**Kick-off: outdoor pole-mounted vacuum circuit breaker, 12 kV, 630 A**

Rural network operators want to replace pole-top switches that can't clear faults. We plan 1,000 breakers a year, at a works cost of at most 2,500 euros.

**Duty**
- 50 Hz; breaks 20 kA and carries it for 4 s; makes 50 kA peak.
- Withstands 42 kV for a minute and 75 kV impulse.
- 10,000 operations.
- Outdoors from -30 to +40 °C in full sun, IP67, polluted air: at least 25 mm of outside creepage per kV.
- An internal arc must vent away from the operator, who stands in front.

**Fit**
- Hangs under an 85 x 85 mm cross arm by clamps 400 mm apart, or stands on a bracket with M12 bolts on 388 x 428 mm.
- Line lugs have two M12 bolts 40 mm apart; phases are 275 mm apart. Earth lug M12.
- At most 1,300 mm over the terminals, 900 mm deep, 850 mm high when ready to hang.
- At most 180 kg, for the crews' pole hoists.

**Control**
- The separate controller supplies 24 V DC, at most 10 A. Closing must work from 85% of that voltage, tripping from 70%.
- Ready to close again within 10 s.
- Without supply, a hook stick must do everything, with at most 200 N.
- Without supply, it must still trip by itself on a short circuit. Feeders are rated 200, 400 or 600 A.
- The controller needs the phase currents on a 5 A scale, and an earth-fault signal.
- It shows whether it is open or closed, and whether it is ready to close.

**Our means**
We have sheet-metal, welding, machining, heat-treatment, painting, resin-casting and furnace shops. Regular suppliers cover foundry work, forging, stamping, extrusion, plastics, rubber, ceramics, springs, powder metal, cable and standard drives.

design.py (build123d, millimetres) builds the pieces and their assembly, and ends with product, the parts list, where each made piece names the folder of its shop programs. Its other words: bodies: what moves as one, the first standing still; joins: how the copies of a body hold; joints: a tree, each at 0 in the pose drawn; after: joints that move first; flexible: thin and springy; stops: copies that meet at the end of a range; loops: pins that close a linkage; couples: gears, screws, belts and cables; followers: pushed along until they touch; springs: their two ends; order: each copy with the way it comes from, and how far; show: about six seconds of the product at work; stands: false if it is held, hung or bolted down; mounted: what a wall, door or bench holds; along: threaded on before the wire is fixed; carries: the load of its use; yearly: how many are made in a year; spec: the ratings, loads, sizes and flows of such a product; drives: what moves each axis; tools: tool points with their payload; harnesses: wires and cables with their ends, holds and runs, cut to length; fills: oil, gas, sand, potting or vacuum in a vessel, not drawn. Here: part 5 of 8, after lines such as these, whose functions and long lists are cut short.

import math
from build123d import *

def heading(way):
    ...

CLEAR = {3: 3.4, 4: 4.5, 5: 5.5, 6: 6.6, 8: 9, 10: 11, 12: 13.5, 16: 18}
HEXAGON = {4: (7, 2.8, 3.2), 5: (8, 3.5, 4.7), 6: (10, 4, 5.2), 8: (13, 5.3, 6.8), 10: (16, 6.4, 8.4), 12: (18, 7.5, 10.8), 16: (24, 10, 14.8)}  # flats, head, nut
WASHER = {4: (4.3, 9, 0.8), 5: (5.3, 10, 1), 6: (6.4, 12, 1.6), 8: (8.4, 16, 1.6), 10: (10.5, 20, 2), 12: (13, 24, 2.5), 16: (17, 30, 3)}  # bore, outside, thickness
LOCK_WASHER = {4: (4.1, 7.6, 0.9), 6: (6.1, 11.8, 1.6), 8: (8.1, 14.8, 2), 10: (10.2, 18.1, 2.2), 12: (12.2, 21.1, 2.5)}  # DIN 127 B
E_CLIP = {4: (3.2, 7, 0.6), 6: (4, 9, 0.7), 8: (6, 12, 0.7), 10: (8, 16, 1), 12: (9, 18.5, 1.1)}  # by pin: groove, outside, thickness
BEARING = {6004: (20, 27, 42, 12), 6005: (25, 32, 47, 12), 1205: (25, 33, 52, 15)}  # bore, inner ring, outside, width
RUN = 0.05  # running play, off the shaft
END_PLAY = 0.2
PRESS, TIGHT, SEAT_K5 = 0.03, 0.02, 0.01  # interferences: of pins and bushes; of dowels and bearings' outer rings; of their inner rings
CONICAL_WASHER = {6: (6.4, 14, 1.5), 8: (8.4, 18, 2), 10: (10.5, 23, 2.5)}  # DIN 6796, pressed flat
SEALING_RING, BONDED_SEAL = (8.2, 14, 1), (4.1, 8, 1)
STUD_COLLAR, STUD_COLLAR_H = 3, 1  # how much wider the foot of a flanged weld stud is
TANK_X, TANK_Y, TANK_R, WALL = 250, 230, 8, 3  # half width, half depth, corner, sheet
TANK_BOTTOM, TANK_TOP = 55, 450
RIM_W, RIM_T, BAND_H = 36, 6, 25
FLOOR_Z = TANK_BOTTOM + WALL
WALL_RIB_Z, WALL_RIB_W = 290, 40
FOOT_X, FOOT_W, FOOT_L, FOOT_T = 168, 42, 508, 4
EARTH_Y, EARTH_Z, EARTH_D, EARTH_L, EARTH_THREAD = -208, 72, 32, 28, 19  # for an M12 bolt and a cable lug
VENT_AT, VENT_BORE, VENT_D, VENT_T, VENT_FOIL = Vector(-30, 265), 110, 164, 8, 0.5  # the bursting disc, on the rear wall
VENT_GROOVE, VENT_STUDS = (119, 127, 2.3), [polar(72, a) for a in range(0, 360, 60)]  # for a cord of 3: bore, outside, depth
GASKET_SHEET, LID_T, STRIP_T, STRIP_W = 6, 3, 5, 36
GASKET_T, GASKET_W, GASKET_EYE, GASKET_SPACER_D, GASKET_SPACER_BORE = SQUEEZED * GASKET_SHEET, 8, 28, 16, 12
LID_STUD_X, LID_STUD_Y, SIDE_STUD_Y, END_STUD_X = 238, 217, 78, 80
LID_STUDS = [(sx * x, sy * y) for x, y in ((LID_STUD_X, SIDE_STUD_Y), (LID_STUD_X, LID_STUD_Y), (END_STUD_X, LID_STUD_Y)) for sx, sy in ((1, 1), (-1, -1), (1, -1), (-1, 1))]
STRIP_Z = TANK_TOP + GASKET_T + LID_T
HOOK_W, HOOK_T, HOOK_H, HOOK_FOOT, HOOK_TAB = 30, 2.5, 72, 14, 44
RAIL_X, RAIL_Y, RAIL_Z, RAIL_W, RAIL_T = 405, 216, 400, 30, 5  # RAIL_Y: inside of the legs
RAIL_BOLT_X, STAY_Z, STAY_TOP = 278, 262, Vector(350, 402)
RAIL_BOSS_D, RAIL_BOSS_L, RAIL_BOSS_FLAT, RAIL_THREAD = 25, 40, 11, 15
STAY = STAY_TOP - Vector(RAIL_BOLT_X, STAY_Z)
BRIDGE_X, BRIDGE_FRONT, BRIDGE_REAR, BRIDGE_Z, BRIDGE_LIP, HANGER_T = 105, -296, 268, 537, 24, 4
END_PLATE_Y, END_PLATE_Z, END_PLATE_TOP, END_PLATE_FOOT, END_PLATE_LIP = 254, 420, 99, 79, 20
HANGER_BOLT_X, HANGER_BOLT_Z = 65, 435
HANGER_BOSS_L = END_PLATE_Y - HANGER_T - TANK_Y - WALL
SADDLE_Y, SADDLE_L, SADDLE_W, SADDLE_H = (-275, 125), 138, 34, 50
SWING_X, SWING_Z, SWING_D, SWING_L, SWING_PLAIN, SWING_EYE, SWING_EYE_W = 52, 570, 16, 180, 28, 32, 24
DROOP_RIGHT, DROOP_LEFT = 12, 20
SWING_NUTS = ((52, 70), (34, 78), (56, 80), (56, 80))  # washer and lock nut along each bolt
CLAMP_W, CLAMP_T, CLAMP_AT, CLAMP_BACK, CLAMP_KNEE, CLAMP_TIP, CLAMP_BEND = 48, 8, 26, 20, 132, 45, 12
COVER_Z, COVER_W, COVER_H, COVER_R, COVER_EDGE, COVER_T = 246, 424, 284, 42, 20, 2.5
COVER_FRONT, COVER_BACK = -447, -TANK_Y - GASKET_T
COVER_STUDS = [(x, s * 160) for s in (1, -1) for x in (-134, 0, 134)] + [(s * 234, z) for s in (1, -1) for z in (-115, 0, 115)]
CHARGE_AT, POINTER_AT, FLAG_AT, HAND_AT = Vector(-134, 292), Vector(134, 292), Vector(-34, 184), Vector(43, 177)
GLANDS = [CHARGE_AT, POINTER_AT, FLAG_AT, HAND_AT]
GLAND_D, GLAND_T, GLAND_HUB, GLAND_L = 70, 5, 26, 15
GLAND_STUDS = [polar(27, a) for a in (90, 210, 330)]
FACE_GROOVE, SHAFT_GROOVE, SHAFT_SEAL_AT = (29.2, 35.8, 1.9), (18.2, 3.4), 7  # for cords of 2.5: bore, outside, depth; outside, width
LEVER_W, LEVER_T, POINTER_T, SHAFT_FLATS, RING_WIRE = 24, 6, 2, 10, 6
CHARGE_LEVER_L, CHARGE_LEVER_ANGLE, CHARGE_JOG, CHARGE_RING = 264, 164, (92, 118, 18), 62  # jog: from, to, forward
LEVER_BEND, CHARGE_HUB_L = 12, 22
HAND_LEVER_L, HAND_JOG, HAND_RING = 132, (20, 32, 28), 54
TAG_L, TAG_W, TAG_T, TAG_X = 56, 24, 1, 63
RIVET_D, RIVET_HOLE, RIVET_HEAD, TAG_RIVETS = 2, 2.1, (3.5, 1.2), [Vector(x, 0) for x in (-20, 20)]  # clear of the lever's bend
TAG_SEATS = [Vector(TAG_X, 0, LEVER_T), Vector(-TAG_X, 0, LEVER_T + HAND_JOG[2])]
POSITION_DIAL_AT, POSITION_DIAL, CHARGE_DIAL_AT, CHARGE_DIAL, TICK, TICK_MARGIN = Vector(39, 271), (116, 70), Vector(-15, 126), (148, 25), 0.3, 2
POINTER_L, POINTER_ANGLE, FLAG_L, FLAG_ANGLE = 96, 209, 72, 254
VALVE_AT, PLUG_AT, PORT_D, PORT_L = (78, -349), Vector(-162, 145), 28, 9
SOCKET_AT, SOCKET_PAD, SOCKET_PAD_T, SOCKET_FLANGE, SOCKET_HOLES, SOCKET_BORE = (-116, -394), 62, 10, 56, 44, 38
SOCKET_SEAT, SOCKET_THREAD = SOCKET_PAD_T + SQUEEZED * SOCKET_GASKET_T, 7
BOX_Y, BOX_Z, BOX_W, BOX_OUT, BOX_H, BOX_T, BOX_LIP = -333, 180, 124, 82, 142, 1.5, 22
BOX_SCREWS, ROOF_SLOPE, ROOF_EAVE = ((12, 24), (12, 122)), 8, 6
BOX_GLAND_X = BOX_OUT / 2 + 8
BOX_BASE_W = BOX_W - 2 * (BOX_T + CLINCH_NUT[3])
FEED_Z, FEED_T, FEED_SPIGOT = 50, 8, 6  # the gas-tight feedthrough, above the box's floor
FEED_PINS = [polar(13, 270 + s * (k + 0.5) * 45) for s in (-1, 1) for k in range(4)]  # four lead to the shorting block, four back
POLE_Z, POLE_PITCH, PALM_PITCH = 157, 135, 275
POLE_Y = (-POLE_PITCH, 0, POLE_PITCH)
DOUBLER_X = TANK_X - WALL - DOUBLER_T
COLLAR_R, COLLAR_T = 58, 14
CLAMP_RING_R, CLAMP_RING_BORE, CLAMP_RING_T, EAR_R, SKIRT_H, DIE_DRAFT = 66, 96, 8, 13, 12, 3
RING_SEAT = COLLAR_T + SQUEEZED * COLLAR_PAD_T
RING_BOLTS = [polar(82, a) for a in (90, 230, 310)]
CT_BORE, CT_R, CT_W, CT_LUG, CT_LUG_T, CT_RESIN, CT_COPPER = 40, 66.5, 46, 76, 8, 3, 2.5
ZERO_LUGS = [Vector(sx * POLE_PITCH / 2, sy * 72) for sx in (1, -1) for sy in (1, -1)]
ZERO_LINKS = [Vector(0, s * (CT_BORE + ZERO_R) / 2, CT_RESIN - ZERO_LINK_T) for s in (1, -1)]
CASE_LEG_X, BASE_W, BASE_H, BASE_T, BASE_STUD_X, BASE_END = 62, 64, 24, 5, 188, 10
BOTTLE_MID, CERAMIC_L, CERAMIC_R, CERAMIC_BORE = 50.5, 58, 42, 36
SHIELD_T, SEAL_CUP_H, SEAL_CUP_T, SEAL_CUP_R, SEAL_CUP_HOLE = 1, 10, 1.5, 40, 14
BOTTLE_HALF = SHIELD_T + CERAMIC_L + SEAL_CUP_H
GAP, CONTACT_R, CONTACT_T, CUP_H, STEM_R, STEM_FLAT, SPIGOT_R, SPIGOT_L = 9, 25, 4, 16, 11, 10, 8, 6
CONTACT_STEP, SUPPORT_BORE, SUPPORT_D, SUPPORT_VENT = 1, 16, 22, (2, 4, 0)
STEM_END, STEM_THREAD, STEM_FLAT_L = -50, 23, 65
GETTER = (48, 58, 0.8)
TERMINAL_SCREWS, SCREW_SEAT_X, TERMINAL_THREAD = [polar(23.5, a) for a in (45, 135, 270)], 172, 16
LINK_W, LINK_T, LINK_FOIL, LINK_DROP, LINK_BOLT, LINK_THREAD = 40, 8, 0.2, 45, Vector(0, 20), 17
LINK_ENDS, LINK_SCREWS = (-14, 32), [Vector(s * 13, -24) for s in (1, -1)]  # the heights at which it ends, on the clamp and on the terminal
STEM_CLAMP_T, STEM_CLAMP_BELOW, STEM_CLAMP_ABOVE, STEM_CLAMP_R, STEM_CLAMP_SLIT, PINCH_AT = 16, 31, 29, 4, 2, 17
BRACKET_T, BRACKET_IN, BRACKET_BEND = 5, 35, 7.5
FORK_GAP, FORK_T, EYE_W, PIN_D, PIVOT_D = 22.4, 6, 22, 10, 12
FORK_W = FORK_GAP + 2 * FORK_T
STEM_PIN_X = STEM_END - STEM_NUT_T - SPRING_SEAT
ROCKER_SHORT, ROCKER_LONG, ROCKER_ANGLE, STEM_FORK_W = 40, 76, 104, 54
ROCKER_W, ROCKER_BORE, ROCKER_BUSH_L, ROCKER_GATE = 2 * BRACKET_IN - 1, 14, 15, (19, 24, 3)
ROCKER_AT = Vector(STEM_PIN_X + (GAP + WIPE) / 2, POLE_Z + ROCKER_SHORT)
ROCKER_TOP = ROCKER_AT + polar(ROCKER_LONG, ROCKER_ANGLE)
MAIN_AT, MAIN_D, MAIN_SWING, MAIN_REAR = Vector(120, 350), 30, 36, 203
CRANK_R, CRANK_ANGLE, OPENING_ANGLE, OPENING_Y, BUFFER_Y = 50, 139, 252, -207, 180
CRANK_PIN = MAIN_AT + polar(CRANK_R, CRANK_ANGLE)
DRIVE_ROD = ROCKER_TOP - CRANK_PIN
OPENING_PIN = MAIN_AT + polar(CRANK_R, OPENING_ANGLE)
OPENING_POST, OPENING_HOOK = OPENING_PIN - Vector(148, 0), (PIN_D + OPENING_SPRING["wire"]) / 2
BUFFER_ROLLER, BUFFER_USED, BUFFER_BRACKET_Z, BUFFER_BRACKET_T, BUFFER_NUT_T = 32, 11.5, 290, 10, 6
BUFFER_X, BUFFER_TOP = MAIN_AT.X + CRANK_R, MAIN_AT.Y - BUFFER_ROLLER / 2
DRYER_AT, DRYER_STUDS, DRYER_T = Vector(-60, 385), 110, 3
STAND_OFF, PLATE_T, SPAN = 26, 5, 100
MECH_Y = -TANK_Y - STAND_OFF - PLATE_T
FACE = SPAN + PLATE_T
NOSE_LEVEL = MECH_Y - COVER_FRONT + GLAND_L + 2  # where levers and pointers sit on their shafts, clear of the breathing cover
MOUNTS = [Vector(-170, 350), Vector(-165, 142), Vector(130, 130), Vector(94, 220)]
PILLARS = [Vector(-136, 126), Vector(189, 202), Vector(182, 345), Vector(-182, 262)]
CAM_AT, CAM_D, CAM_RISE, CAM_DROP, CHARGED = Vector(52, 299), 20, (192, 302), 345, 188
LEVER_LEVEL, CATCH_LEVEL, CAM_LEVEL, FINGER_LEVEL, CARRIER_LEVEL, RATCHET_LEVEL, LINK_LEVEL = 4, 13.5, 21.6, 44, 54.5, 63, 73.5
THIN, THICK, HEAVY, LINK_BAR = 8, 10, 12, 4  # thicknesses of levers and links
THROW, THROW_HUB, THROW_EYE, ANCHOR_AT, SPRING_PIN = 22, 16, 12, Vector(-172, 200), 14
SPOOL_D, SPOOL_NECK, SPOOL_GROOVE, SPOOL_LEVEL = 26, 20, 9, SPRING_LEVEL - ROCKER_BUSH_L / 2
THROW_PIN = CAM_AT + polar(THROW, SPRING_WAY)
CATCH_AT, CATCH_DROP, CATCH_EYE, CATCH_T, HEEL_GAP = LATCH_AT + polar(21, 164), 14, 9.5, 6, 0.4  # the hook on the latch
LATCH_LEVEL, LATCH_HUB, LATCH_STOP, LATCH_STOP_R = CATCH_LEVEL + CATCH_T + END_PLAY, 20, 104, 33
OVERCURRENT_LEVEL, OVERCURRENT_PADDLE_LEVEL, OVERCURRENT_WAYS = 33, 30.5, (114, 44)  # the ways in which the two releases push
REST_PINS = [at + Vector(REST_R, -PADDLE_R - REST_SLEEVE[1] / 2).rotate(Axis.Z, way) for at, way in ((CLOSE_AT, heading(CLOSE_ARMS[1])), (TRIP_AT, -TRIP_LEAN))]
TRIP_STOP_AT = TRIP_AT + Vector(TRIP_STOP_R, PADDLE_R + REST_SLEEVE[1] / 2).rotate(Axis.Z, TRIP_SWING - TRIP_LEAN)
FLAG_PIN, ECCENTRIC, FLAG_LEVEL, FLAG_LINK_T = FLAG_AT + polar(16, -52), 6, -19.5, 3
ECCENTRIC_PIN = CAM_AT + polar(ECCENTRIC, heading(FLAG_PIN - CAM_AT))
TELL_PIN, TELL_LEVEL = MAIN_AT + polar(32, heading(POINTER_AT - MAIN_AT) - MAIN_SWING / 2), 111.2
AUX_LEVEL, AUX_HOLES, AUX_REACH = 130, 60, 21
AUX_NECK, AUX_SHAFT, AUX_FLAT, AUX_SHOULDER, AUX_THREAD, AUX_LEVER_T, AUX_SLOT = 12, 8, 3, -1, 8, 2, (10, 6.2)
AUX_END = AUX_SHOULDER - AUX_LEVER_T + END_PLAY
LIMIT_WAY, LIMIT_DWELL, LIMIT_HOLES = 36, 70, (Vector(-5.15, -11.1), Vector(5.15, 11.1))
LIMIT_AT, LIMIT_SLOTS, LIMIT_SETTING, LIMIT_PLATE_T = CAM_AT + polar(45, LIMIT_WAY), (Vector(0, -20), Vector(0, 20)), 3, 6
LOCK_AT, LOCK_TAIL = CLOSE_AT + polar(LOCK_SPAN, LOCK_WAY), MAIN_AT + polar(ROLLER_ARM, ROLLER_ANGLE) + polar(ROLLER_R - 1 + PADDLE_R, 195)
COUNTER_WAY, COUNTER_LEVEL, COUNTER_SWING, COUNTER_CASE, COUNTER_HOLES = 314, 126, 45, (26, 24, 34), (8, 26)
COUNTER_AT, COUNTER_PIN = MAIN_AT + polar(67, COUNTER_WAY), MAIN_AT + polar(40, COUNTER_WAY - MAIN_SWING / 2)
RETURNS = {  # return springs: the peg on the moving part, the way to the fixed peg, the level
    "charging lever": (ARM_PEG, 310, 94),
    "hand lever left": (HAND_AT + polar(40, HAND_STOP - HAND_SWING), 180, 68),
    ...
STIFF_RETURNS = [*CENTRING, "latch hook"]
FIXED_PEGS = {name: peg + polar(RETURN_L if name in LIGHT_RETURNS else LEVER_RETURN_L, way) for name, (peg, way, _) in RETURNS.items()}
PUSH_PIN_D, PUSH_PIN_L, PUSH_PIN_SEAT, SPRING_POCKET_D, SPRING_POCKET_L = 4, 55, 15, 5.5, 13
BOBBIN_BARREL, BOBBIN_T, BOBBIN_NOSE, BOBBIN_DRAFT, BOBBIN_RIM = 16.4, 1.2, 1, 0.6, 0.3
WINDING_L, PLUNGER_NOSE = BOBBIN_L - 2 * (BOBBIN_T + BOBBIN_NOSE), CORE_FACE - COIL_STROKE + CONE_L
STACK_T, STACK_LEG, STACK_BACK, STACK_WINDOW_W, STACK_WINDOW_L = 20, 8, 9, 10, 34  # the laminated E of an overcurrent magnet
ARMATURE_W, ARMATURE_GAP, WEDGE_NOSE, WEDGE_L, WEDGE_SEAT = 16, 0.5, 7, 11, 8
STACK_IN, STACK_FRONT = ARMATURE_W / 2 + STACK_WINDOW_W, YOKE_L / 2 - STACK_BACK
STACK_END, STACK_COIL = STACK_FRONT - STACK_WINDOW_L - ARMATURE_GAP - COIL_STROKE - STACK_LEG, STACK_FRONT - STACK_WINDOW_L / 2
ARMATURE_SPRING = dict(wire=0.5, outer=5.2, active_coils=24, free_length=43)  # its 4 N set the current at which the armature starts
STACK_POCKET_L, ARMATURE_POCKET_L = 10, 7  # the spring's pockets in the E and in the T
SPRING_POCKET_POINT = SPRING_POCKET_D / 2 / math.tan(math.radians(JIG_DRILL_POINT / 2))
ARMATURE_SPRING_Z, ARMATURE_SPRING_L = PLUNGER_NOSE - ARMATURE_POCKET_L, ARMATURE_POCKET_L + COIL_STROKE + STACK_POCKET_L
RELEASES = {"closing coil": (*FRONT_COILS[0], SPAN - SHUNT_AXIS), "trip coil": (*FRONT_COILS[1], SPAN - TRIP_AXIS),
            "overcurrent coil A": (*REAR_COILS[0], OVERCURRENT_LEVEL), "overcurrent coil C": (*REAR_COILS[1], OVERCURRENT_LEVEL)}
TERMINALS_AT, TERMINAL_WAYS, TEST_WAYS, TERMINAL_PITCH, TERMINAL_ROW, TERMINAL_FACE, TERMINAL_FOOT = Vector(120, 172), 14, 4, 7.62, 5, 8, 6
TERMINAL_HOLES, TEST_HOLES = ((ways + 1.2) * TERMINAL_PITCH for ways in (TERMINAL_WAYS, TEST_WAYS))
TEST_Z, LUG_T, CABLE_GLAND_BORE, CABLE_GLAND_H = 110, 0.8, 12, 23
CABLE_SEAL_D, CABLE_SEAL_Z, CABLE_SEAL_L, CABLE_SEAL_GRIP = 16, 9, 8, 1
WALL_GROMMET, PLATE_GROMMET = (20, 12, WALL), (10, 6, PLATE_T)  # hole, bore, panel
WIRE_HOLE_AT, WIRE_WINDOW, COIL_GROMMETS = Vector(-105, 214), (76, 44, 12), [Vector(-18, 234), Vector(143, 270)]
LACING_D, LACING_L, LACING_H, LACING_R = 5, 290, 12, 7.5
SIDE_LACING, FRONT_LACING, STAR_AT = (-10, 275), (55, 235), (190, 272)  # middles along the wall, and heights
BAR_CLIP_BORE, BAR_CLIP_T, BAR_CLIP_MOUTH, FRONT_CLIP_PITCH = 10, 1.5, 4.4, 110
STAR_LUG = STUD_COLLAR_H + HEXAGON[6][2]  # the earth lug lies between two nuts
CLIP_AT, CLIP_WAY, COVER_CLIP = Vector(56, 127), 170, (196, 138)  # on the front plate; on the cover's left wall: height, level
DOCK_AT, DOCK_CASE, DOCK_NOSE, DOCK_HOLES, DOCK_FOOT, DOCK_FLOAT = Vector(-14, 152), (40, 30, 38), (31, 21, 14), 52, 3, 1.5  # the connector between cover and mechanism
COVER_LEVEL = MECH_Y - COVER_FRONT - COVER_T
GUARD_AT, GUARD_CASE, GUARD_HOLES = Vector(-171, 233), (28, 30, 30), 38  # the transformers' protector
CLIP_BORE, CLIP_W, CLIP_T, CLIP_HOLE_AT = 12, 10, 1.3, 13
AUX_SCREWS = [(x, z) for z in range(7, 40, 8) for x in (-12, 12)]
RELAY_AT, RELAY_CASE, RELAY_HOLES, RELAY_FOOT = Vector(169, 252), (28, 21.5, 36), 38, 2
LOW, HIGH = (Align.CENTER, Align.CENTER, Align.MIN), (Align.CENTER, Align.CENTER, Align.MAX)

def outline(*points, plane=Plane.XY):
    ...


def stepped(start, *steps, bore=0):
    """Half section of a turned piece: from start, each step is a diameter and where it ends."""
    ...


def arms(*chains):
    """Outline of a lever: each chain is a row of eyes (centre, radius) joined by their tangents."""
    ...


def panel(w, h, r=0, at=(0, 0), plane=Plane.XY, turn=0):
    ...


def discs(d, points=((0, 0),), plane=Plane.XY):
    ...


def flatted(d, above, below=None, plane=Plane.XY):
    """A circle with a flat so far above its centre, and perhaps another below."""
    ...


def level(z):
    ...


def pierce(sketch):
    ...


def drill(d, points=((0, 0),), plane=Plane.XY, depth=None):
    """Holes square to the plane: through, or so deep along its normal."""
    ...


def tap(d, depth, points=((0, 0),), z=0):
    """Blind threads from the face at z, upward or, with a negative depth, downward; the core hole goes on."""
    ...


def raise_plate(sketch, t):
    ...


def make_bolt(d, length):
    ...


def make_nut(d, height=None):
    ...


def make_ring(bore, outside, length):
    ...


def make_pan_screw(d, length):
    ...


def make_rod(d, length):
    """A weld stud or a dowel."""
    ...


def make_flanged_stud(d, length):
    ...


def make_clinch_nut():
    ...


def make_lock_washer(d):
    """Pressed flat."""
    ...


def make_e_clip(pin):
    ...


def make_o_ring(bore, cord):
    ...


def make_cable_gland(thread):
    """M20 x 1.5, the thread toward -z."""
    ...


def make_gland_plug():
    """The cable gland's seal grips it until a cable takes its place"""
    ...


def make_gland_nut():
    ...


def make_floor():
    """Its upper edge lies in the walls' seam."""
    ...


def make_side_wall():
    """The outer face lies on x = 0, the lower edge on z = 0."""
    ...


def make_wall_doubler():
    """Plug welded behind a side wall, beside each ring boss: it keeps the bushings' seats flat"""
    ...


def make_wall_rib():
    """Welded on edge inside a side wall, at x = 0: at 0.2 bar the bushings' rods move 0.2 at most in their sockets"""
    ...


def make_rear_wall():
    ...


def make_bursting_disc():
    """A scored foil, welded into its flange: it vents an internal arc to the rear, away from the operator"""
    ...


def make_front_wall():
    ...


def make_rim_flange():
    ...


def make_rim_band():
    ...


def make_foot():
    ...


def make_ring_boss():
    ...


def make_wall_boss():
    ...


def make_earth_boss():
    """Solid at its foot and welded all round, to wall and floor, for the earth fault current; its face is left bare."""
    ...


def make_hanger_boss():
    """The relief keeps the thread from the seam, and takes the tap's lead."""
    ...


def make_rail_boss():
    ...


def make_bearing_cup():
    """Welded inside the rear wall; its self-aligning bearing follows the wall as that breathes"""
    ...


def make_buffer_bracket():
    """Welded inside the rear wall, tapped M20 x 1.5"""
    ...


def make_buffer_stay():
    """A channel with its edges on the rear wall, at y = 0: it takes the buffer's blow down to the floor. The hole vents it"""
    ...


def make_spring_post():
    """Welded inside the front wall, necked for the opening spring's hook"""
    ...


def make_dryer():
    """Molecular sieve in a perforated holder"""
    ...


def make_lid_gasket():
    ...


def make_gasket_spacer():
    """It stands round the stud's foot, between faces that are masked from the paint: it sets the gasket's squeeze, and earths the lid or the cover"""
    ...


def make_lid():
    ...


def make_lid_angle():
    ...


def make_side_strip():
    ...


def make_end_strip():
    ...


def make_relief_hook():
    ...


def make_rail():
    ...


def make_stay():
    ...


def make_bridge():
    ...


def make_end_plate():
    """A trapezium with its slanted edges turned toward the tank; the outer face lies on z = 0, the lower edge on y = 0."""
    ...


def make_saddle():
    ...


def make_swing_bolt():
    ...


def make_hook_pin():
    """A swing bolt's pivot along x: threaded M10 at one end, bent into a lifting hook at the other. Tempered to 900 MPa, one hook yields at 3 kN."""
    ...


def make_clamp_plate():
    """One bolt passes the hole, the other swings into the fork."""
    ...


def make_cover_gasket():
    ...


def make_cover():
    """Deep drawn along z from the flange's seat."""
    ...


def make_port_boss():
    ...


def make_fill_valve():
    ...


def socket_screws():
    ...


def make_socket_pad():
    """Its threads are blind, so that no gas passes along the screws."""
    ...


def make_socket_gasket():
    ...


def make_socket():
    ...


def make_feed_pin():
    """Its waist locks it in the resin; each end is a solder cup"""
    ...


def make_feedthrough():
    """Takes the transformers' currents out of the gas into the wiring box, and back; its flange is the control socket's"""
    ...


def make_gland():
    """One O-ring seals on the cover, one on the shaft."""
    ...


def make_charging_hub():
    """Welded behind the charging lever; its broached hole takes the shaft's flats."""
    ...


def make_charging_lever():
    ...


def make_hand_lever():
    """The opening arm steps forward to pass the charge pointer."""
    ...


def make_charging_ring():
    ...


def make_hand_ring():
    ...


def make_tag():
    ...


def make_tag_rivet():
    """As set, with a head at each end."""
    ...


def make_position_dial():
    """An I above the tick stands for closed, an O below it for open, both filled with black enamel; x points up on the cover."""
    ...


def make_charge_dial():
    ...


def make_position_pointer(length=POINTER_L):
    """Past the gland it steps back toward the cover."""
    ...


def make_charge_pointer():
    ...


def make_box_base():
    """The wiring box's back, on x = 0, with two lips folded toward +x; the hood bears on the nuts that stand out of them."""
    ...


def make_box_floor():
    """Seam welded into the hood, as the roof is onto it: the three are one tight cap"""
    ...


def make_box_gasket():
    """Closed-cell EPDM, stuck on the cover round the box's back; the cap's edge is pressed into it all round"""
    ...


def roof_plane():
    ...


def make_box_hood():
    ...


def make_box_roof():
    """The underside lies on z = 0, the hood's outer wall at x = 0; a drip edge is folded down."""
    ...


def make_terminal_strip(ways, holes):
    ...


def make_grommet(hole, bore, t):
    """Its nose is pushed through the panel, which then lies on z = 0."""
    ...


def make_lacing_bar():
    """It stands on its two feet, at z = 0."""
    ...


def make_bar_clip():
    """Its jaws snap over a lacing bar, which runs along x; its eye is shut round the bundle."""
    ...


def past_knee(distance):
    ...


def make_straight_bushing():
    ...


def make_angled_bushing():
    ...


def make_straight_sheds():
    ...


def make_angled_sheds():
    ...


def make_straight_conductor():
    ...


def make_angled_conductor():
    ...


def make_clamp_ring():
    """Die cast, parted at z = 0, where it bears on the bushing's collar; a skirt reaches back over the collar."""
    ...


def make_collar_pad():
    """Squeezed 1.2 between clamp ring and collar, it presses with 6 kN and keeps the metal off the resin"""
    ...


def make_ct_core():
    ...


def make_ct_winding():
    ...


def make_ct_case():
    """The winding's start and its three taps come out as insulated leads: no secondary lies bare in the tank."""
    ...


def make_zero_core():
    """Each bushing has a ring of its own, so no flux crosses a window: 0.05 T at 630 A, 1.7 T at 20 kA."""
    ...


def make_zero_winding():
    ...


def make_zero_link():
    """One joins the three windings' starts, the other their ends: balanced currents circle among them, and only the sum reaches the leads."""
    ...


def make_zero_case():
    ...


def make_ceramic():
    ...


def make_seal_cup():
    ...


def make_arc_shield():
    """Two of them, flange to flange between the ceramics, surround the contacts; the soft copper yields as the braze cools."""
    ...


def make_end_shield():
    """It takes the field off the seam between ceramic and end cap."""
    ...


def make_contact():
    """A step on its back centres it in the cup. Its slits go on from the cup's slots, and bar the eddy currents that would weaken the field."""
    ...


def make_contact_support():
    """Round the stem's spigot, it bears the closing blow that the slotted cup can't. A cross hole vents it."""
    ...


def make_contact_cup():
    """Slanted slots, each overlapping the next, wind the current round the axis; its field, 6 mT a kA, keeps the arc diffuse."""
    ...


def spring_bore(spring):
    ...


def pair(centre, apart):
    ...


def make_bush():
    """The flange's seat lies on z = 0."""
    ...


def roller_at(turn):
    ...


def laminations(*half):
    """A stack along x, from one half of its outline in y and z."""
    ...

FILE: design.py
def armature_stack():
    """A laminated T that slides in the bobbin, its bar between the yoke's outer legs. Its nose lies on z = 0."""
    stem, bar, end = ARMATURE_W / 2, STACK_IN - ARMATURE_GAP, STACK_END - PLUNGER_NOSE
    with BuildPart() as armature:
        laminations((bar, end), (bar, end + STACK_LEG), (stem, end + STACK_LEG), (stem, -WEDGE_L), (WEDGE_NOSE / 2, 0))
    return armature.part


def make_armature():
    stack = armature_stack()
    with BuildPart() as armature:
        add(stack)
        drill(PUSH_PIN_D + 2 * RUN, depth=-PUSH_PIN_SEAT)
        drill(SPRING_POCKET_D, depth=-ARMATURE_POCKET_L)
        with Locations((0, 0, -ARMATURE_POCKET_L)):
            Cone(0, SPRING_POCKET_D / 2, SPRING_POCKET_POINT, align=HIGH, mode=Mode.SUBTRACT)
    return armature.part


def make_armature_spring():
    return make_ring(spring_bore(ARMATURE_SPRING), ARMATURE_SPRING["outer"], ARMATURE_SPRING_L)


def round_armature(by, z=0):
    """The outline so far outside the armature's section."""
    return panel(STACK_T + 2 * by, ARMATURE_W + 2 * by, by, plane=level(z))


def make_overcurrent_bobbin():
    """Its bore widens toward both ends; its flanges are rounded into the barrel, and thin toward the yoke's outer legs."""
    half = STACK_WINDOW_L / 2
    root = half - BOBBIN_T
    rim = root + STACK_IN * math.tan(math.radians(BOBBIN_DRAFT))
    with BuildPart() as bobbin:
        extrude(outline((0, root), (STACK_IN, rim), (STACK_IN, half), (-STACK_IN, half), (-STACK_IN, rim), plane=Plane.YZ), STACK_T, both=True)
        extrude(round_armature(STACK_WINDOW_W - END_PLAY), half, mode=Mode.INTERSECT)
        extrude(round_armature(END_PLAY + BOBBIN_T), half)
        fillet(bobbin.edges(Select.NEW), BOBBIN_T / 2)
        extrude(round_armature(END_PLAY / 2), half, taper=-BOBBIN_DRAFT, mode=Mode.SUBTRACT)
        fillet(bobbin.faces().sort_by(Axis.Z)[-1].inner_wires()[0].edges(), 1.5 * BOBBIN_T)
        mirror(about=Plane.XY)
    return bobbin.part


def make_overcurrent_coil():
    with BuildPart() as winding:
        extrude(round_armature(STACK_WINDOW_W - END_PLAY - BOBBIN_RIM), STACK_WINDOW_L / 2 - BOBBIN_T, both=True)
        pierce(round_armature(END_PLAY + BOBBIN_T))
        fillet([edge for end in winding.faces().filter_by(Axis.Z) for edge in end.inner_wires()[0].edges()], BOBBIN_T / 2)
    return winding.part


# ---- Switches and relay
def flanged_case(case, holes):
    with BuildPart() as unit:
        extrude(panel(holes + 8, 10, 3), RELAY_FOOT)
        extrude(panel(*case[:2], 1.5), case[2])
        drill(CLEAR[3], pair(Vector(), holes))
    return unit.part


def make_relay():
    return flanged_case(RELAY_CASE, RELAY_HOLES)


def make_protector():
    return flanged_case(GUARD_CASE, GUARD_HOLES)


def make_auxiliary_switch():
    with BuildPart() as switch:
        extrude(panel(AUX_HOLES + 12, 16, 4), 3)
        extrude(panel(46, 36, 4), 46)
        extrude(discs(6, AUX_SCREWS, Plane.XZ), AUX_REACH, both=True)
        drill(AUX_NECK + 0.1, depth=2)
        drill(20.1, plane=level(2), depth=38)
        drill(CLEAR[4], pair(Vector(), AUX_HOLES))
    return switch.part

def make_auxiliary_rotor():
    with BuildPart() as rotor:
        revolve(stepped(AUX_SHOULDER, (AUX_NECK, 2.1), (20, 39.9)), Axis.Z)
        extrude(flatted(AUX_SHAFT - RUN, AUX_FLAT, AUX_FLAT, level(AUX_END)), AUX_SHOULDER - AUX_END)
        tap(4, AUX_THREAD, z=AUX_END)
    return rotor.part


def make_auxiliary_lever():
    """The pointer crank's pin drives it in a slot, so the switch takes no load as the main shaft bends or lies off its axis."""
    pin = TELL_PIN - MAIN_AT
    with BuildPart() as lever:
        raise_plate(arms([((0, 0), AUX_SHAFT), (pin + pin.normalized() * 2, 6)]), AUX_LEVER_T)
        pierce(flatted(AUX_SHAFT, AUX_FLAT + RUN, AUX_FLAT + RUN))
        pierce(panel(*AUX_SLOT, AUX_SLOT[1] / 2, pin, turn=heading(pin)))
    return lever.part


def make_limit_plate():
    """In its slots the switch is set to stop and brake the motor 4 degrees past the spring crank's dead centre, 4 short of the latch."""
    with BuildPart() as plate:
        extrude(panel(19, 53, 6), LIMIT_PLATE_T)
        drill(3, LIMIT_HOLES)
        for at in LIMIT_SLOTS:
            pierce(panel(CLEAR[4] + LIMIT_SETTING, CLEAR[4], CLEAR[4] / 2, at))
    return plate.part


def make_limit_switch():
    with BuildPart() as switch:
        extrude(panel(15.9, 27.8, 2), 10.3)
        drill(3.1, LIMIT_HOLES)
        drill(4.1, [(0, 5.15)], Plane.YZ.offset(-1), -10)
        drill(6, [(0, 5.15)], Plane.YZ.offset(-1), -3)
    return switch.part


def make_limit_button():
    with BuildPart() as button:
        revolve(stepped(3, (5.6, 4), (4, 12.7)), Axis.Z)
        fillet(button.edges().filter_by(GeomType.CIRCLE).sort_by(Axis.Z)[-1], 1.9)
    return button.part


# ---- Places
OVER = Rot(180, 0, 0)


def front(at, y, turn=0):
    """On a plane across y, seen from the front: z points at the viewer."""
    at = Vector(at)
    return Pos(at.X, y, at.Y) * Rot(90, 0, 0) * Rot(0, 0, turn)


def on(at, height, turn=0):
    """At a level of the mechanism."""
    return front(at, MECH_Y - height, turn)


def side(s, x, y, z=POLE_Z, turn=0):
    """z points outward on the right (1) or the left (-1), y up."""
    return Pos(s * x, y, z) * Rot(0, 0, 90 - 90 * s) * Plane.YZ.location * Rot(0, 0, turn)


def toward(start, end, y):
    """z runs from one place on the front to another; y stays."""
    way = (end - start).normalized()
    return Plane((start.X, y, start.Y), x_dir=(way.Y, 0, -way.X), z_dir=(way.X, 0, way.Y)).location


def up(z):
    return Pos(0, 0, z)


SIDES = (1, -1)
LACING_BARS = [side(-1, WALL - TANK_X, *SIDE_LACING), front(FRONT_LACING, WALL - TANK_Y) * OVER]
BAR_CLIPS = [bar * Pos(k * pitch, 0, LACING_H) for bar, pitch in zip(LACING_BARS, (POLE_PITCH - 5, FRONT_CLIP_PITCH)) for k in (1, 0, -1)]
WALL_CLIP = side(1, COVER_T - COVER_W / 2, MECH_Y - COVER_CLIP[1], COVER_CLIP[0], 90)
SWINGS = [(s, y) for s in SIDES for y in SADDLE_Y]
DROOP = {1: DROOP_RIGHT, -1: DROOP_LEFT}
BACKWARD_PEGS = ("interlock", "latch", "latch hook")
SHORT_PEGS = ("closing shaft", "trip shaft")  # in the front plate

if __name__ == "__main__":
    washer = {d: make_ring(*sizes) for d, sizes in WASHER.items()}
    lock_washer = {d: make_lock_washer(d) for d in LOCK_WASHER}
    nut = {d: make_nut(d) for d in HEXAGON}
    clip = {d: make_e_clip(d) for d in E_CLIP}
    conical_washer = {d: make_ring(*sizes) for d, sizes in CONICAL_WASHER.items()}
    bolt_10, long_bolt_10, bush, lined_bush = make_bolt(10, 20), make_bolt(10, 25), make_bush(), make_ring(PIVOT_D, ROCKER_BORE + PRESS, ROCKER_BUSH_L)
    both = {d: WASHER[d][2] + LOCK_WASHER[d][2] for d in (6, 8, 10, 12)}  # a washer and a lock washer

    def copies(piece, places, z=0):
        return [place * up(z) * piece for place in places]

    def pinned(at, pin):
        return on(at, *pin[1:]) * Rot(0, 90, 0)

    def moving_peg(name):
        return on(RETURNS[name][0], RETURNS[name][2]) * (OVER if name in BACKWARD_PEGS else Rot())

    def fixed_peg(name):
        return on(FIXED_PEGS[name], RETURNS[name][2])

    def hung(name):
        return toward(RETURNS[name][0], FIXED_PEGS[name], MECH_Y - RETURNS[name][2])

    seats = [side(s, 0, y, turn=0 if y else 180) for s in SIDES for y in POLE_Y]
    ring_bolts = [seat * Pos(bolt) for seat in seats for bolt in RING_BOLTS]
    straight = [side(s, 0, 0) for s in SIDES]
    angled = [side(s, 0, y, turn=0 if s * y > 0 else 180) for s in SIDES for y in (-POLE_PITCH, POLE_PITCH)]
    rail_seats = [(s, e, y, z) for y, z in ((RAIL_Y, RAIL_Z), (RAIL_Y + RAIL_T, STAY_Z)) for s in SIDES for e in (-1, 1)]
    rail_bolts = [Pos(s * RAIL_BOLT_X, e * (y + RAIL_T), z) * Rot(-90 * e, 0, 0) for s, e, y, z in rail_seats]
    hanger_bolts = [Pos(s * HANGER_BOLT_X, e * END_PLATE_Y, HANGER_BOLT_Z) * Rot(-90 * e, 0, 0) for e in (-1, 1) for s in SIDES]
    lid_studs = [Pos(x, y, TANK_TOP) for x, y in LID_STUDS]
    lid_nuts = [Pos(x, y, STRIP_Z + STRIP_T + HOOK_T * (k < 2)) for k, (x, y) in enumerate(LID_STUDS)]
    cover_studs = [front((x, COVER_Z + z), -TANK_Y) for x, z in COVER_STUDS]
    glands = [front(at, COVER_FRONT) for at in GLANDS]
    gland_studs = [gland * Pos(stud) for gland in glands for stud in GLAND_STUDS]
    swings = [Pos(s * SWING_X, y, SWING_Z) * Rot(0, s * (90 + DROOP[s]), 0) for s, y in SWINGS]
    hook_pins = [Pos(s * SWING_X, y, SWING_Z) * Rot(0, 0, 90 if y < 0 else -90) * Rot(90, 0, 0) for s, y in SWINGS]
    hook_nuts = [pin * Rot(0, -90, 0) * up(SADDLE_W / 2) for pin in hook_pins]
    earth = side(-1, TANK_X, EARTH_Y, EARTH_Z)
    vent = front(VENT_AT, TANK_Y) * OVER
    vent_studs = [vent * Pos(at) for at in VENT_STUDS]
    socket = Pos(*SOCKET_AT, COVER_Z - COVER_H / 2) * OVER
    valve = Pos(*VALVE_AT, COVER_Z + COVER_H / 2)
    box = Pos(-COVER_W / 2, BOX_Y, BOX_Z) * Rot(0, 0, 180)
    hood_screws = [box * Pos(x, e * BOX_W / 2, z) * Rot(-90 * e, 0, 0) for e in SIDES for x, z in BOX_SCREWS]
    box_gland, feed = box * Pos(BOX_GLAND_X, 0, 0) * OVER, side(-1, COVER_W / 2, BOX_Y, BOX_Z + FEED_Z)
    socket_heads, feed_heads = ([place * Pos(x, y, SOCKET_SEAT + t) for x, y in socket_screws()] for place, t in ((socket, 4), (feed, FEED_T)))
    charging = on(CHARGE_AT, NOSE_LEVEL + CHARGE_HUB_L, CHARGE_LEVER_ANGLE)
    hand = on(HAND_AT, NOSE_LEVEL)
    lever_nuts = [charging * up(LEVER_T), hand * up(LEVER_T)]
    pointers = [on(POINTER_AT, NOSE_LEVEL, POINTER_ANGLE), on(FLAG_AT, NOSE_LEVEL, FLAG_ANGLE)]
    dryer_studs = [front(p, TANK_Y - WALL) for p in pair(DRYER_AT, DRYER_STUDS)]
    transformers = [side(-1, -DOUBLER_X, y) for y in POLE_Y]
    zero_sequence = side(1, -DOUBLER_X, 0)
    ct_studs = [ct * Pos(0, s * CT_LUG, 0) for ct in transformers for s in SIDES]
    zero_studs = [zero_sequence * Pos(at) for at in ZERO_LUGS]
    poles = [Pos(0, y, POLE_Z) for y in POLE_Y]
    base_studs = [Pos(s * BASE_STUD_X, y, FLOOR_Z) for y in POLE_Y for s in SIDES]
    legs = [Pos(s * CASE_LEG_X, y, FLOOR_Z) for y in POLE_Y for s in SIDES]
    fixed, moving = ([side(s, s * BOTTLE_MID, y) for y in POLE_Y] for s in SIDES)
    ends = [side(s, 0, y) for s in SIDES for y in POLE_Y]
    rods = [toward(CRANK_PIN, ROCKER_TOP, y) for y in POLE_Y]
    rod_eyes = rods + [rod * up(DRIVE_ROD.length) * OVER for rod in rods]
    link_bolts = [end * Pos(LINK_BOLT) for end in ends[:3]]
    terminal_screws = [end * Pos(at) * up(SCREW_SEAT_X) for end in ends for at in TERMINAL_SCREWS]
    stem_clamps = [end * up(-STEM_END - STEM_CLAMP_T) for end in ends[3:]]
    link_screws = [clamp * Pos(at) * up(STEM_CLAMP_T + LINK_T) for clamp in stem_clamps for at in LINK_SCREWS]
    pinches = [Pos(STEM_END + STEM_CLAMP_T / 2, y + e * LINK_W / 2, POLE_Z + PINCH_AT) * Rot(-90 * e, 0, 0) for e in (-1, 1) for y in POLE_Y]
    stem_eyes = [pole * Rot(0, 90, 0) * up(STEM_PIN_X) for pole in poles]
    stem_pins = [front((STEM_PIN_X, POLE_Z), y + STEM_FORK_W / 2, 90) for y in POLE_Y]
    pivots = [front(ROCKER_AT, y + BRACKET_IN + BRACKET_T) for y in POLE_Y]
    forks = [front(at, y) * OVER * up(-FORK_W / 2) for at in (ROCKER_TOP, CRANK_PIN) for y in POLE_Y]
    forks += [front(OPENING_PIN, OPENING_Y + FORK_W / 2), front((BUFFER_X, MAIN_AT.Y), BUFFER_Y + FORK_W / 2)]
    roller, latch_pin, rest_pins = on(roller_at(0), LEVER_LEVEL), on(CATCH_AT, LATCH_LEVEL + THIN, 90) * OVER, [on(at, FACE) * OVER for at in REST_PINS]
    buffer, trip_stop = Pos(BUFFER_X, BUFFER_Y, 0), on(TRIP_STOP_AT, FACE) * OVER
    mounts = [on(at, 0) for at in MOUNTS]
    pillar_bolts = [on(at, -PLATE_T) * OVER for at in (*PILLARS, ANCHOR_AT, LOCK_AT)] + [on(at, FACE) for at in PILLARS]
    main_bearing, rear_bearing = on(MAIN_AT, -PLATE_T - BEARING[6005][3]), front(MAIN_AT, MAIN_REAR + BEARING[1205][3])
    spool, dock, dock_plug = on(THROW_PIN, SPOOL_LEVEL), on(DOCK_AT, FACE), on(DOCK_AT, COVER_LEVEL) * OVER
    wire_studs = [*(dock_plug * Pos(at) for at in pair(Vector(), DOCK_HOLES)), WALL_CLIP * Pos(0, -CLIP_HOLE_AT)]
    cam_bearings = [on(CAM_AT, -PLATE_T) * OVER, on(CAM_AT, FACE)]
    flag_pins = [on(at, FLAG_LEVEL) * OVER for at in (FLAG_PIN, ECCENTRIC_PIN)]
    star, test_block = side(-1, WALL - TANK_X, *STAR_AT), side(-1, COVER_W / 2 + BOX_T, BOX_Y, BOX_Z + TEST_Z, 90)
    releases = [on(at, height, way) * Rot(0, 90, 0) * Rot(0, 0, 180 * (height == OVERCURRENT_LEVEL)) for at, way, height in RELEASES.values()]
    stout_pegs = [*map(moving_peg, ("charging lever", *STIFF_RETURNS)), fixed_peg("charging lever") * OVER, fixed_peg("latch"), fixed_peg("latch hook")]
    counter = on(COUNTER_AT, COUNTER_LEVEL)
    test_studs = [test_block * Pos(at) for at in pair(Vector(), TEST_HOLES)]
    zero_rings = [zero_sequence * Pos(y, 0) for y in POLE_Y]
    auxiliary_lever = on(MAIN_AT, AUX_LEVEL + AUX_SHOULDER - AUX_LEVER_T)

    assembly = Compound(children=[
        up(TANK_BOTTOM) * make_floor(),  # Floor-1
        *copies(make_side_wall(), [Rot(0, 0, a) * Pos(TANK_X, 0, FLOOR_Z) for a in (0, 180)]),  # Side wall
        *copies(make_wall_doubler(), [side(s, DOUBLER_X, 0) for s in SIDES]),  # Wall doubler
        *copies(make_wall_rib(), [Rot(0, 0, a) * Pos(TANK_X - WALL, 0, WALL_RIB_Z) for a in (0, 180)]),  # Wall rib
        front((0, FLOOR_Z), WALL - TANK_Y) * make_front_wall(),  # Front wall-1
        front((0, FLOOR_Z), TANK_Y) * make_rear_wall(),  # Rear wall-1
        up(TANK_TOP - RIM_T) * make_rim_flange(),  # Rim flange-1
        *copies(make_rim_band(), [Rot(0, 0, a) for a in (0, 180)], TANK_TOP - BAND_H),  # Rim band
        *copies(make_foot(), [Rot(0, 0, a) * Pos(FOOT_X, 0, 0) for a in (0, 180)]),  # Foot
        *copies(make_ring_boss(), ring_bolts, TANK_X),  # Ring boss
        *copies(make_rail_boss(), [side(s, TANK_X, e * (y - RAIL_BOSS_FLAT), z, -90 * s * e) for s, e, y, z in rail_seats]),  # Rail boss
        *copies(make_hanger_boss(), hanger_bolts, -HANGER_T - HANGER_BOSS_L),  # Hanger boss
        *copies(make_wall_boss(), [front(at, -TANK_Y) for at in MOUNTS]),  # Wall boss
        earth * make_earth_boss(),  # Earth boss-1
        earth * up(EARTH_L) * washer[12],  # Earth washer-1
        earth * up(EARTH_L + WASHER[12][2]) * lock_washer[12],  # Earth bolt lock washer-1
        earth * up(EARTH_L + both[12]) * make_bolt(12, 20),  # Earth bolt-1
        vent * make_bursting_disc(),  # Bursting disc-1
        vent * up(VENT_GROOVE[2] / 2) * make_o_ring(120, 3),  # Disc O-ring-1
        *copies(make_flanged_stud(6, 16), vent_studs),  # Disc stud
        *copies(lock_washer[6], vent_studs, VENT_T),  # Disc lock washer
        *copies(nut[6], vent_studs, VENT_T + LOCK_WASHER[6][2]),  # Disc nut
        front(MAIN_AT, TANK_Y - WALL) * make_bearing_cup(),  # Bearing cup-1
        buffer * up(BUFFER_BRACKET_Z - BUFFER_BRACKET_T) * make_buffer_bracket(),  # Buffer bracket-1
        Pos(BUFFER_X, TANK_Y - WALL, FLOOR_Z) * make_buffer_stay(),  # Buffer stay-1
        front(OPENING_POST, WALL - TANK_Y) * OVER * make_spring_post(),  # Spring post-1
        *copies(make_flanged_stud(8, 30), lid_studs),  # Lid stud
        *copies(make_flanged_stud(8, 20), cover_studs),  # Cover stud
        *copies(make_flanged_stud(8, 20), base_studs),  # Pole stud
        *copies(make_flanged_stud(6, 16), [*ct_studs, *dryer_studs, star, *zero_studs]),  # Inner stud
        *copies(nut[6], [star * up(z) for z in (STUD_COLLAR_H, STAR_LUG + LUG_T + LOCK_WASHER[6][2])]),  # Star point nut
        star * up(STAR_LUG + LUG_T) * lock_washer[6],  # Earth lock washer-1
        *copies(make_lacing_bar(), LACING_BARS),  # Lacing bar
        *copies(make_bar_clip(), BAR_CLIPS),  # Bar clip
        front(WIRE_HOLE_AT, WALL - TANK_Y) * make_grommet(*WALL_GROMMET),  # Wall grommet-1
        *copies(washer[6], ct_studs + zero_studs, CT_LUG_T),  # Transformer washer
        *copies(nut[6], ct_studs + zero_studs, CT_LUG_T + WASHER[6][2]),  # Transformer nut
        front(DRYER_AT, TANK_Y - WALL) * make_dryer(),  # Desiccant-1
        *copies(nut[6], dryer_studs, DRYER_T),  # Desiccant nut

        up(TANK_TOP) * make_lid_gasket(),  # Lid gasket-1
        *copies(make_gasket_spacer(), lid_studs + cover_studs),  # Gasket spacer
        up(TANK_TOP + GASKET_T) * make_lid(),  # Lid-1
        *copies(make_lid_angle(), [Rot(0, 0, a) * Pos(LID_STUD_X, 0, STRIP_Z) for a in (0, 180)]),  # Lid angle
        *copies(make_side_strip(), [Rot(0, 0, a) * Pos(LID_STUD_X, 0, STRIP_Z) for a in (0, 180)]),  # Side strip
        *copies(make_end_strip(), [Rot(0, 0, a) * Pos(0, LID_STUD_Y, STRIP_Z) for a in (0, 180)]),  # End strip
        *copies(make_relief_hook(), [Rot(0, 0, a) * Pos(LID_STUD_X, SIDE_STUD_Y, STRIP_Z + STRIP_T) for a in (0, 180)]),  # Relief hook
        *copies(washer[8], lid_nuts),  # Lid washer
        *copies(lock_washer[8], lid_nuts, WASHER[8][2]),  # Lid lock washer
        *copies(nut[8], lid_nuts, both[8]),  # Lid nut

        *copies(make_rail(), [Rot(0, 0, a) * Pos(RAIL_BOLT_X, 0, RAIL_Z) for a in (0, 180)]),  # Carrying rail
        *copies(make_stay(), [front((s * RAIL_BOLT_X, z), e * (y + RAIL_T / 2), 90 - s * (90 - heading(STAY))) for s, e, y, z in rail_seats[4:]], -RAIL_T / 2),  # Stay
        *copies(washer[10], rail_bolts),  # Rail washer
        *copies(lock_washer[10], rail_bolts, WASHER[10][2]),  # Rail lock washer
        *copies(bolt_10, rail_bolts, both[10]),  # Rail bolt

        up(BRIDGE_Z) * make_bridge(),  # Bridge-1
        *copies(make_end_plate(), [Rot(0, 0, a) * front((0, END_PLATE_Z), -END_PLATE_Y) for a in (0, 180)]),  # End plate
        *copies(make_saddle(), [Pos(0, y, BRIDGE_Z) for y in SADDLE_Y]),  # Saddle
        *copies(washer[12], hanger_bolts),  # Hanger washer
        *copies(lock_washer[12], hanger_bolts, WASHER[12][2]),  # Hanger lock washer
        *copies(make_bolt(12, 25), hanger_bolts, both[12]),  # Hanger bolt
        *copies(make_hook_pin(), hook_pins),  # Hook pin
        *copies(washer[10], hook_nuts),  # Hook washer
        *copies(nut[10], [place * up(k * HEXAGON[10][2]) for k in (0, 1) for place in hook_nuts], WASHER[10][2]),  # Hook nut
        *copies(make_swing_bolt(), swings),  # Swing bolt
        *copies(washer[16], [place * up(at) for place, (at, _) in zip(swings, SWING_NUTS)]),  # Swing washer
        *copies(nut[16], [place * up(at + WASHER[16][2]) for place, (at, _) in zip(swings, SWING_NUTS)]),  # Swing nut
        *copies(nut[16], [place * up(at) for place, (_, at) in zip(swings, SWING_NUTS)]),  # Swing lock nut
        *copies(make_clamp_plate(), [place * Rot(0, 0, a) for place, a in zip(swings, (90, -90))], CLAMP_AT),  # Clamp plate

        front((0, COVER_Z), -TANK_Y) * make_cover_gasket(),  # Cover gasket-1
        front((0, COVER_Z), COVER_BACK) * make_cover(),  # Cover-1
        *copies(washer[8], cover_studs, GASKET_T + COVER_T),  # Cover washer
        *copies(lock_washer[8], cover_studs, GASKET_T + COVER_T + WASHER[8][2]),  # Cover lock washer
        *copies(nut[8], cover_studs, GASKET_T + COVER_T + both[8]),  # Cover nut
        *copies(make_port_boss(), [valve, front(PLUG_AT, COVER_FRONT + COVER_T + PORT_L)]),  # Port boss
        valve * up(PORT_L + SEALING_RING[2]) * make_fill_valve(),  # Fill valve-1
        *copies(make_ring(*SEALING_RING), [front(PLUG_AT, COVER_FRONT), valve * up(PORT_L)]),  # Plug seal
        front(PLUG_AT, COVER_FRONT - SEALING_RING[2]) * make_bolt(8, 12),  # Test plug-1
        *copies(make_socket_pad(), [socket, feed]),  # Socket pad
        *copies(make_socket_gasket(), [socket, feed], SOCKET_PAD_T),  # Socket gasket
        socket * up(SOCKET_SEAT) * make_socket(),  # Control socket-1
        *copies(lock_washer[4], socket_heads + feed_heads),  # Socket lock washer
        *copies(make_pan_screw(4, 12), socket_heads, LOCK_WASHER[4][2]),  # Socket screw
        feed * up(SOCKET_SEAT) * make_feedthrough(),  # Feedthrough-1
        *copies(make_feed_pin(), [feed * Pos(at) for at in FEED_PINS], SOCKET_SEAT),  # Feedthrough pin
        *copies(make_pan_screw(4, 16), feed_heads, LOCK_WASHER[4][2]),  # Feedthrough screw
        box * make_box_base(),  # Box base-1
        box * make_box_hood(),  # Box hood-1
        box * make_box_floor(),  # Box floor-1
        side(-1, COVER_W / 2, BOX_Y, BOX_Z) * make_box_gasket(),  # Box gasket-1
        box * roof_plane().location * make_box_roof(),  # Box roof-1
        *copies(make_ring(*BONDED_SEAL), hood_screws),  # Hood washer
        *copies(make_pan_screw(4, 6), hood_screws, BONDED_SEAL[2]),  # Hood screw
        *copies(make_clinch_nut(), hood_screws, (BOX_BASE_W - BOX_W) / 2),  # Hood nut
        *copies(make_rod(4, 12), test_studs),  # Block stud
        test_block * make_terminal_strip(TEST_WAYS, TEST_HOLES),  # Shorting block-1
        *copies(nut[4], test_studs, TERMINAL_FOOT),  # Block nut
        box_gland * make_cable_gland(10),  # Cable gland-1
        box_gland * up(CABLE_SEAL_Z) * make_ring(CABLE_GLAND_BORE - CABLE_SEAL_GRIP, CABLE_SEAL_D, CABLE_SEAL_L),  # Cable gland seal-1
        box_gland * OVER * up(BOX_T) * make_gland_nut(),  # Cable gland nut-1
        box_gland * make_gland_plug(),  # Cable gland plug-1
        *copies(make_gland(), glands),  # Gland
        *copies(make_o_ring(30, 2.5), glands, FACE_GROOVE[2] / 2),  # Gland O-ring
        *copies(make_o_ring(13.6, 2.5), glands, GLAND_L - SHAFT_SEAL_AT),  # Shaft O-ring
        *copies(make_flanged_stud(6, 14), gland_studs),  # Gland stud
        *copies(lock_washer[6], gland_studs, GLAND_T),  # Gland lock washer
        *copies(nut[6], gland_studs, GLAND_T + LOCK_WASHER[6][2]),  # Gland nut
        charging * make_charging_lever(),  # Charging lever-1
        charging * up(-CHARGE_HUB_L) * make_charging_hub(),  # Charging hub-1
        charging * Pos(CHARGE_LEVER_L, 0, CHARGE_JOG[2] + LEVER_T / 2) * make_charging_ring(),  # Charging ring-1
        hand * make_hand_lever(),  # Hand lever-1
        *copies(make_hand_ring(), [hand * Pos(HAND_LEVER_L, 0, 0), hand * Pos(-HAND_LEVER_L, 0, HAND_JOG[2])], LEVER_T / 2),  # Hand ring
        hand * Pos(TAG_SEATS[0]) * make_tag(),  # Close tag-1
        hand * Pos(TAG_SEATS[1]) * make_tag(),  # Open tag-1
        *copies(make_tag_rivet(), [hand * Pos(seat + at) for seat in TAG_SEATS for at in TAG_RIVETS], TAG_T),  # Tag rivet
        front(POSITION_DIAL_AT, COVER_FRONT, 90) * make_position_dial(),  # Position dial-1
        front(CHARGE_DIAL_AT, COVER_FRONT) * make_charge_dial(),  # Charge dial-1
        *copies(washer[8], lever_nuts),  # Lever washer

        *copies(lock_washer[8], lever_nuts, WASHER[8][2]),  # Lever lock washer
        *copies(nut[8], lever_nuts, both[8]),  # Lever nut
        pointers[0] * make_position_pointer(),  # Position pointer-1
        pointers[1] * make_charge_pointer(),  # Charge pointer-1
        *copies(washer[6], pointers, POINTER_T),  # Pointer washer
        *copies(lock_washer[6], pointers, POINTER_T + WASHER[6][2]),  # Pointer lock washer
        *copies(make_bolt(6, 12), pointers, POINTER_T + both[6]),  # Pointer screw

        *copies(make_straight_conductor(), straight),  # Straight conductor
        *copies(make_straight_bushing(), straight),  # Straight bushing
        *copies(make_straight_sheds(), straight),  # Straight sheds
        *copies(make_angled_conductor(), angled),  # Angled conductor
        *copies(make_angled_bushing(), angled),  # Angled bushing
        *copies(make_angled_sheds(), [place * past_knee(0).location for place in angled]),  # Angled sheds
        *copies(make_o_ring(92, 5), seats, TANK_X + 1.95),  # Bushing O-ring
        *copies(make_collar_pad(), seats, TANK_X + COLLAR_T),  # Collar pad
        *copies(make_clamp_ring(), seats, TANK_X + RING_SEAT),  # Clamp ring
        *copies(washer[10], ring_bolts, TANK_X + RING_SEAT + CLAMP_RING_T),  # Ring washer
        *copies(lock_washer[10], ring_bolts, TANK_X + RING_SEAT + CLAMP_RING_T + WASHER[10][2]),  # Ring lock washer
        *copies(long_bolt_10, ring_bolts, TANK_X + RING_SEAT + CLAMP_RING_T + both[10]),  # Ring bolt
        *copies(make_ct_core(), transformers),  # Transformer core
        *copies(make_ct_winding(), transformers),  # Transformer winding
        *copies(make_ct_case(), transformers),  # Transformer case
        *copies(make_zero_core(), zero_rings),  # Zero sequence core
        *copies(make_zero_winding(), zero_rings),  # Zero sequence winding
        *copies(make_zero_link(), [zero_sequence * Pos(at) for at in ZERO_LINKS]),  # Zero sequence link
        zero_sequence * make_zero_case(),  # Zero sequence case-1

        *copies(make_ceramic(), fixed + moving, SHIELD_T),  # Ceramic
        *copies(make_arc_shield(), fixed + moving),  # Arc shield
        *copies(make_seal_cup(), fixed + moving, SHIELD_T + CERAMIC_L),  # End cap
        *copies(make_end_shield(), fixed + moving, BOTTLE_HALF - SEAL_CUP_T),  # End shield
        *copies(make_ring(*GETTER), fixed, BOTTLE_HALF - SEAL_CUP_T - SHIELD_T - GETTER[2]),  # Getter
        *copies(make_contact(), fixed + moving, GAP / 2),  # Contact
        *copies(make_contact_support(), fixed + moving, GAP / 2 + CONTACT_T + CONTACT_STEP),  # Contact support
        *copies(make_contact_cup(), fixed + moving, GAP / 2 + CONTACT_T),  # Contact cup
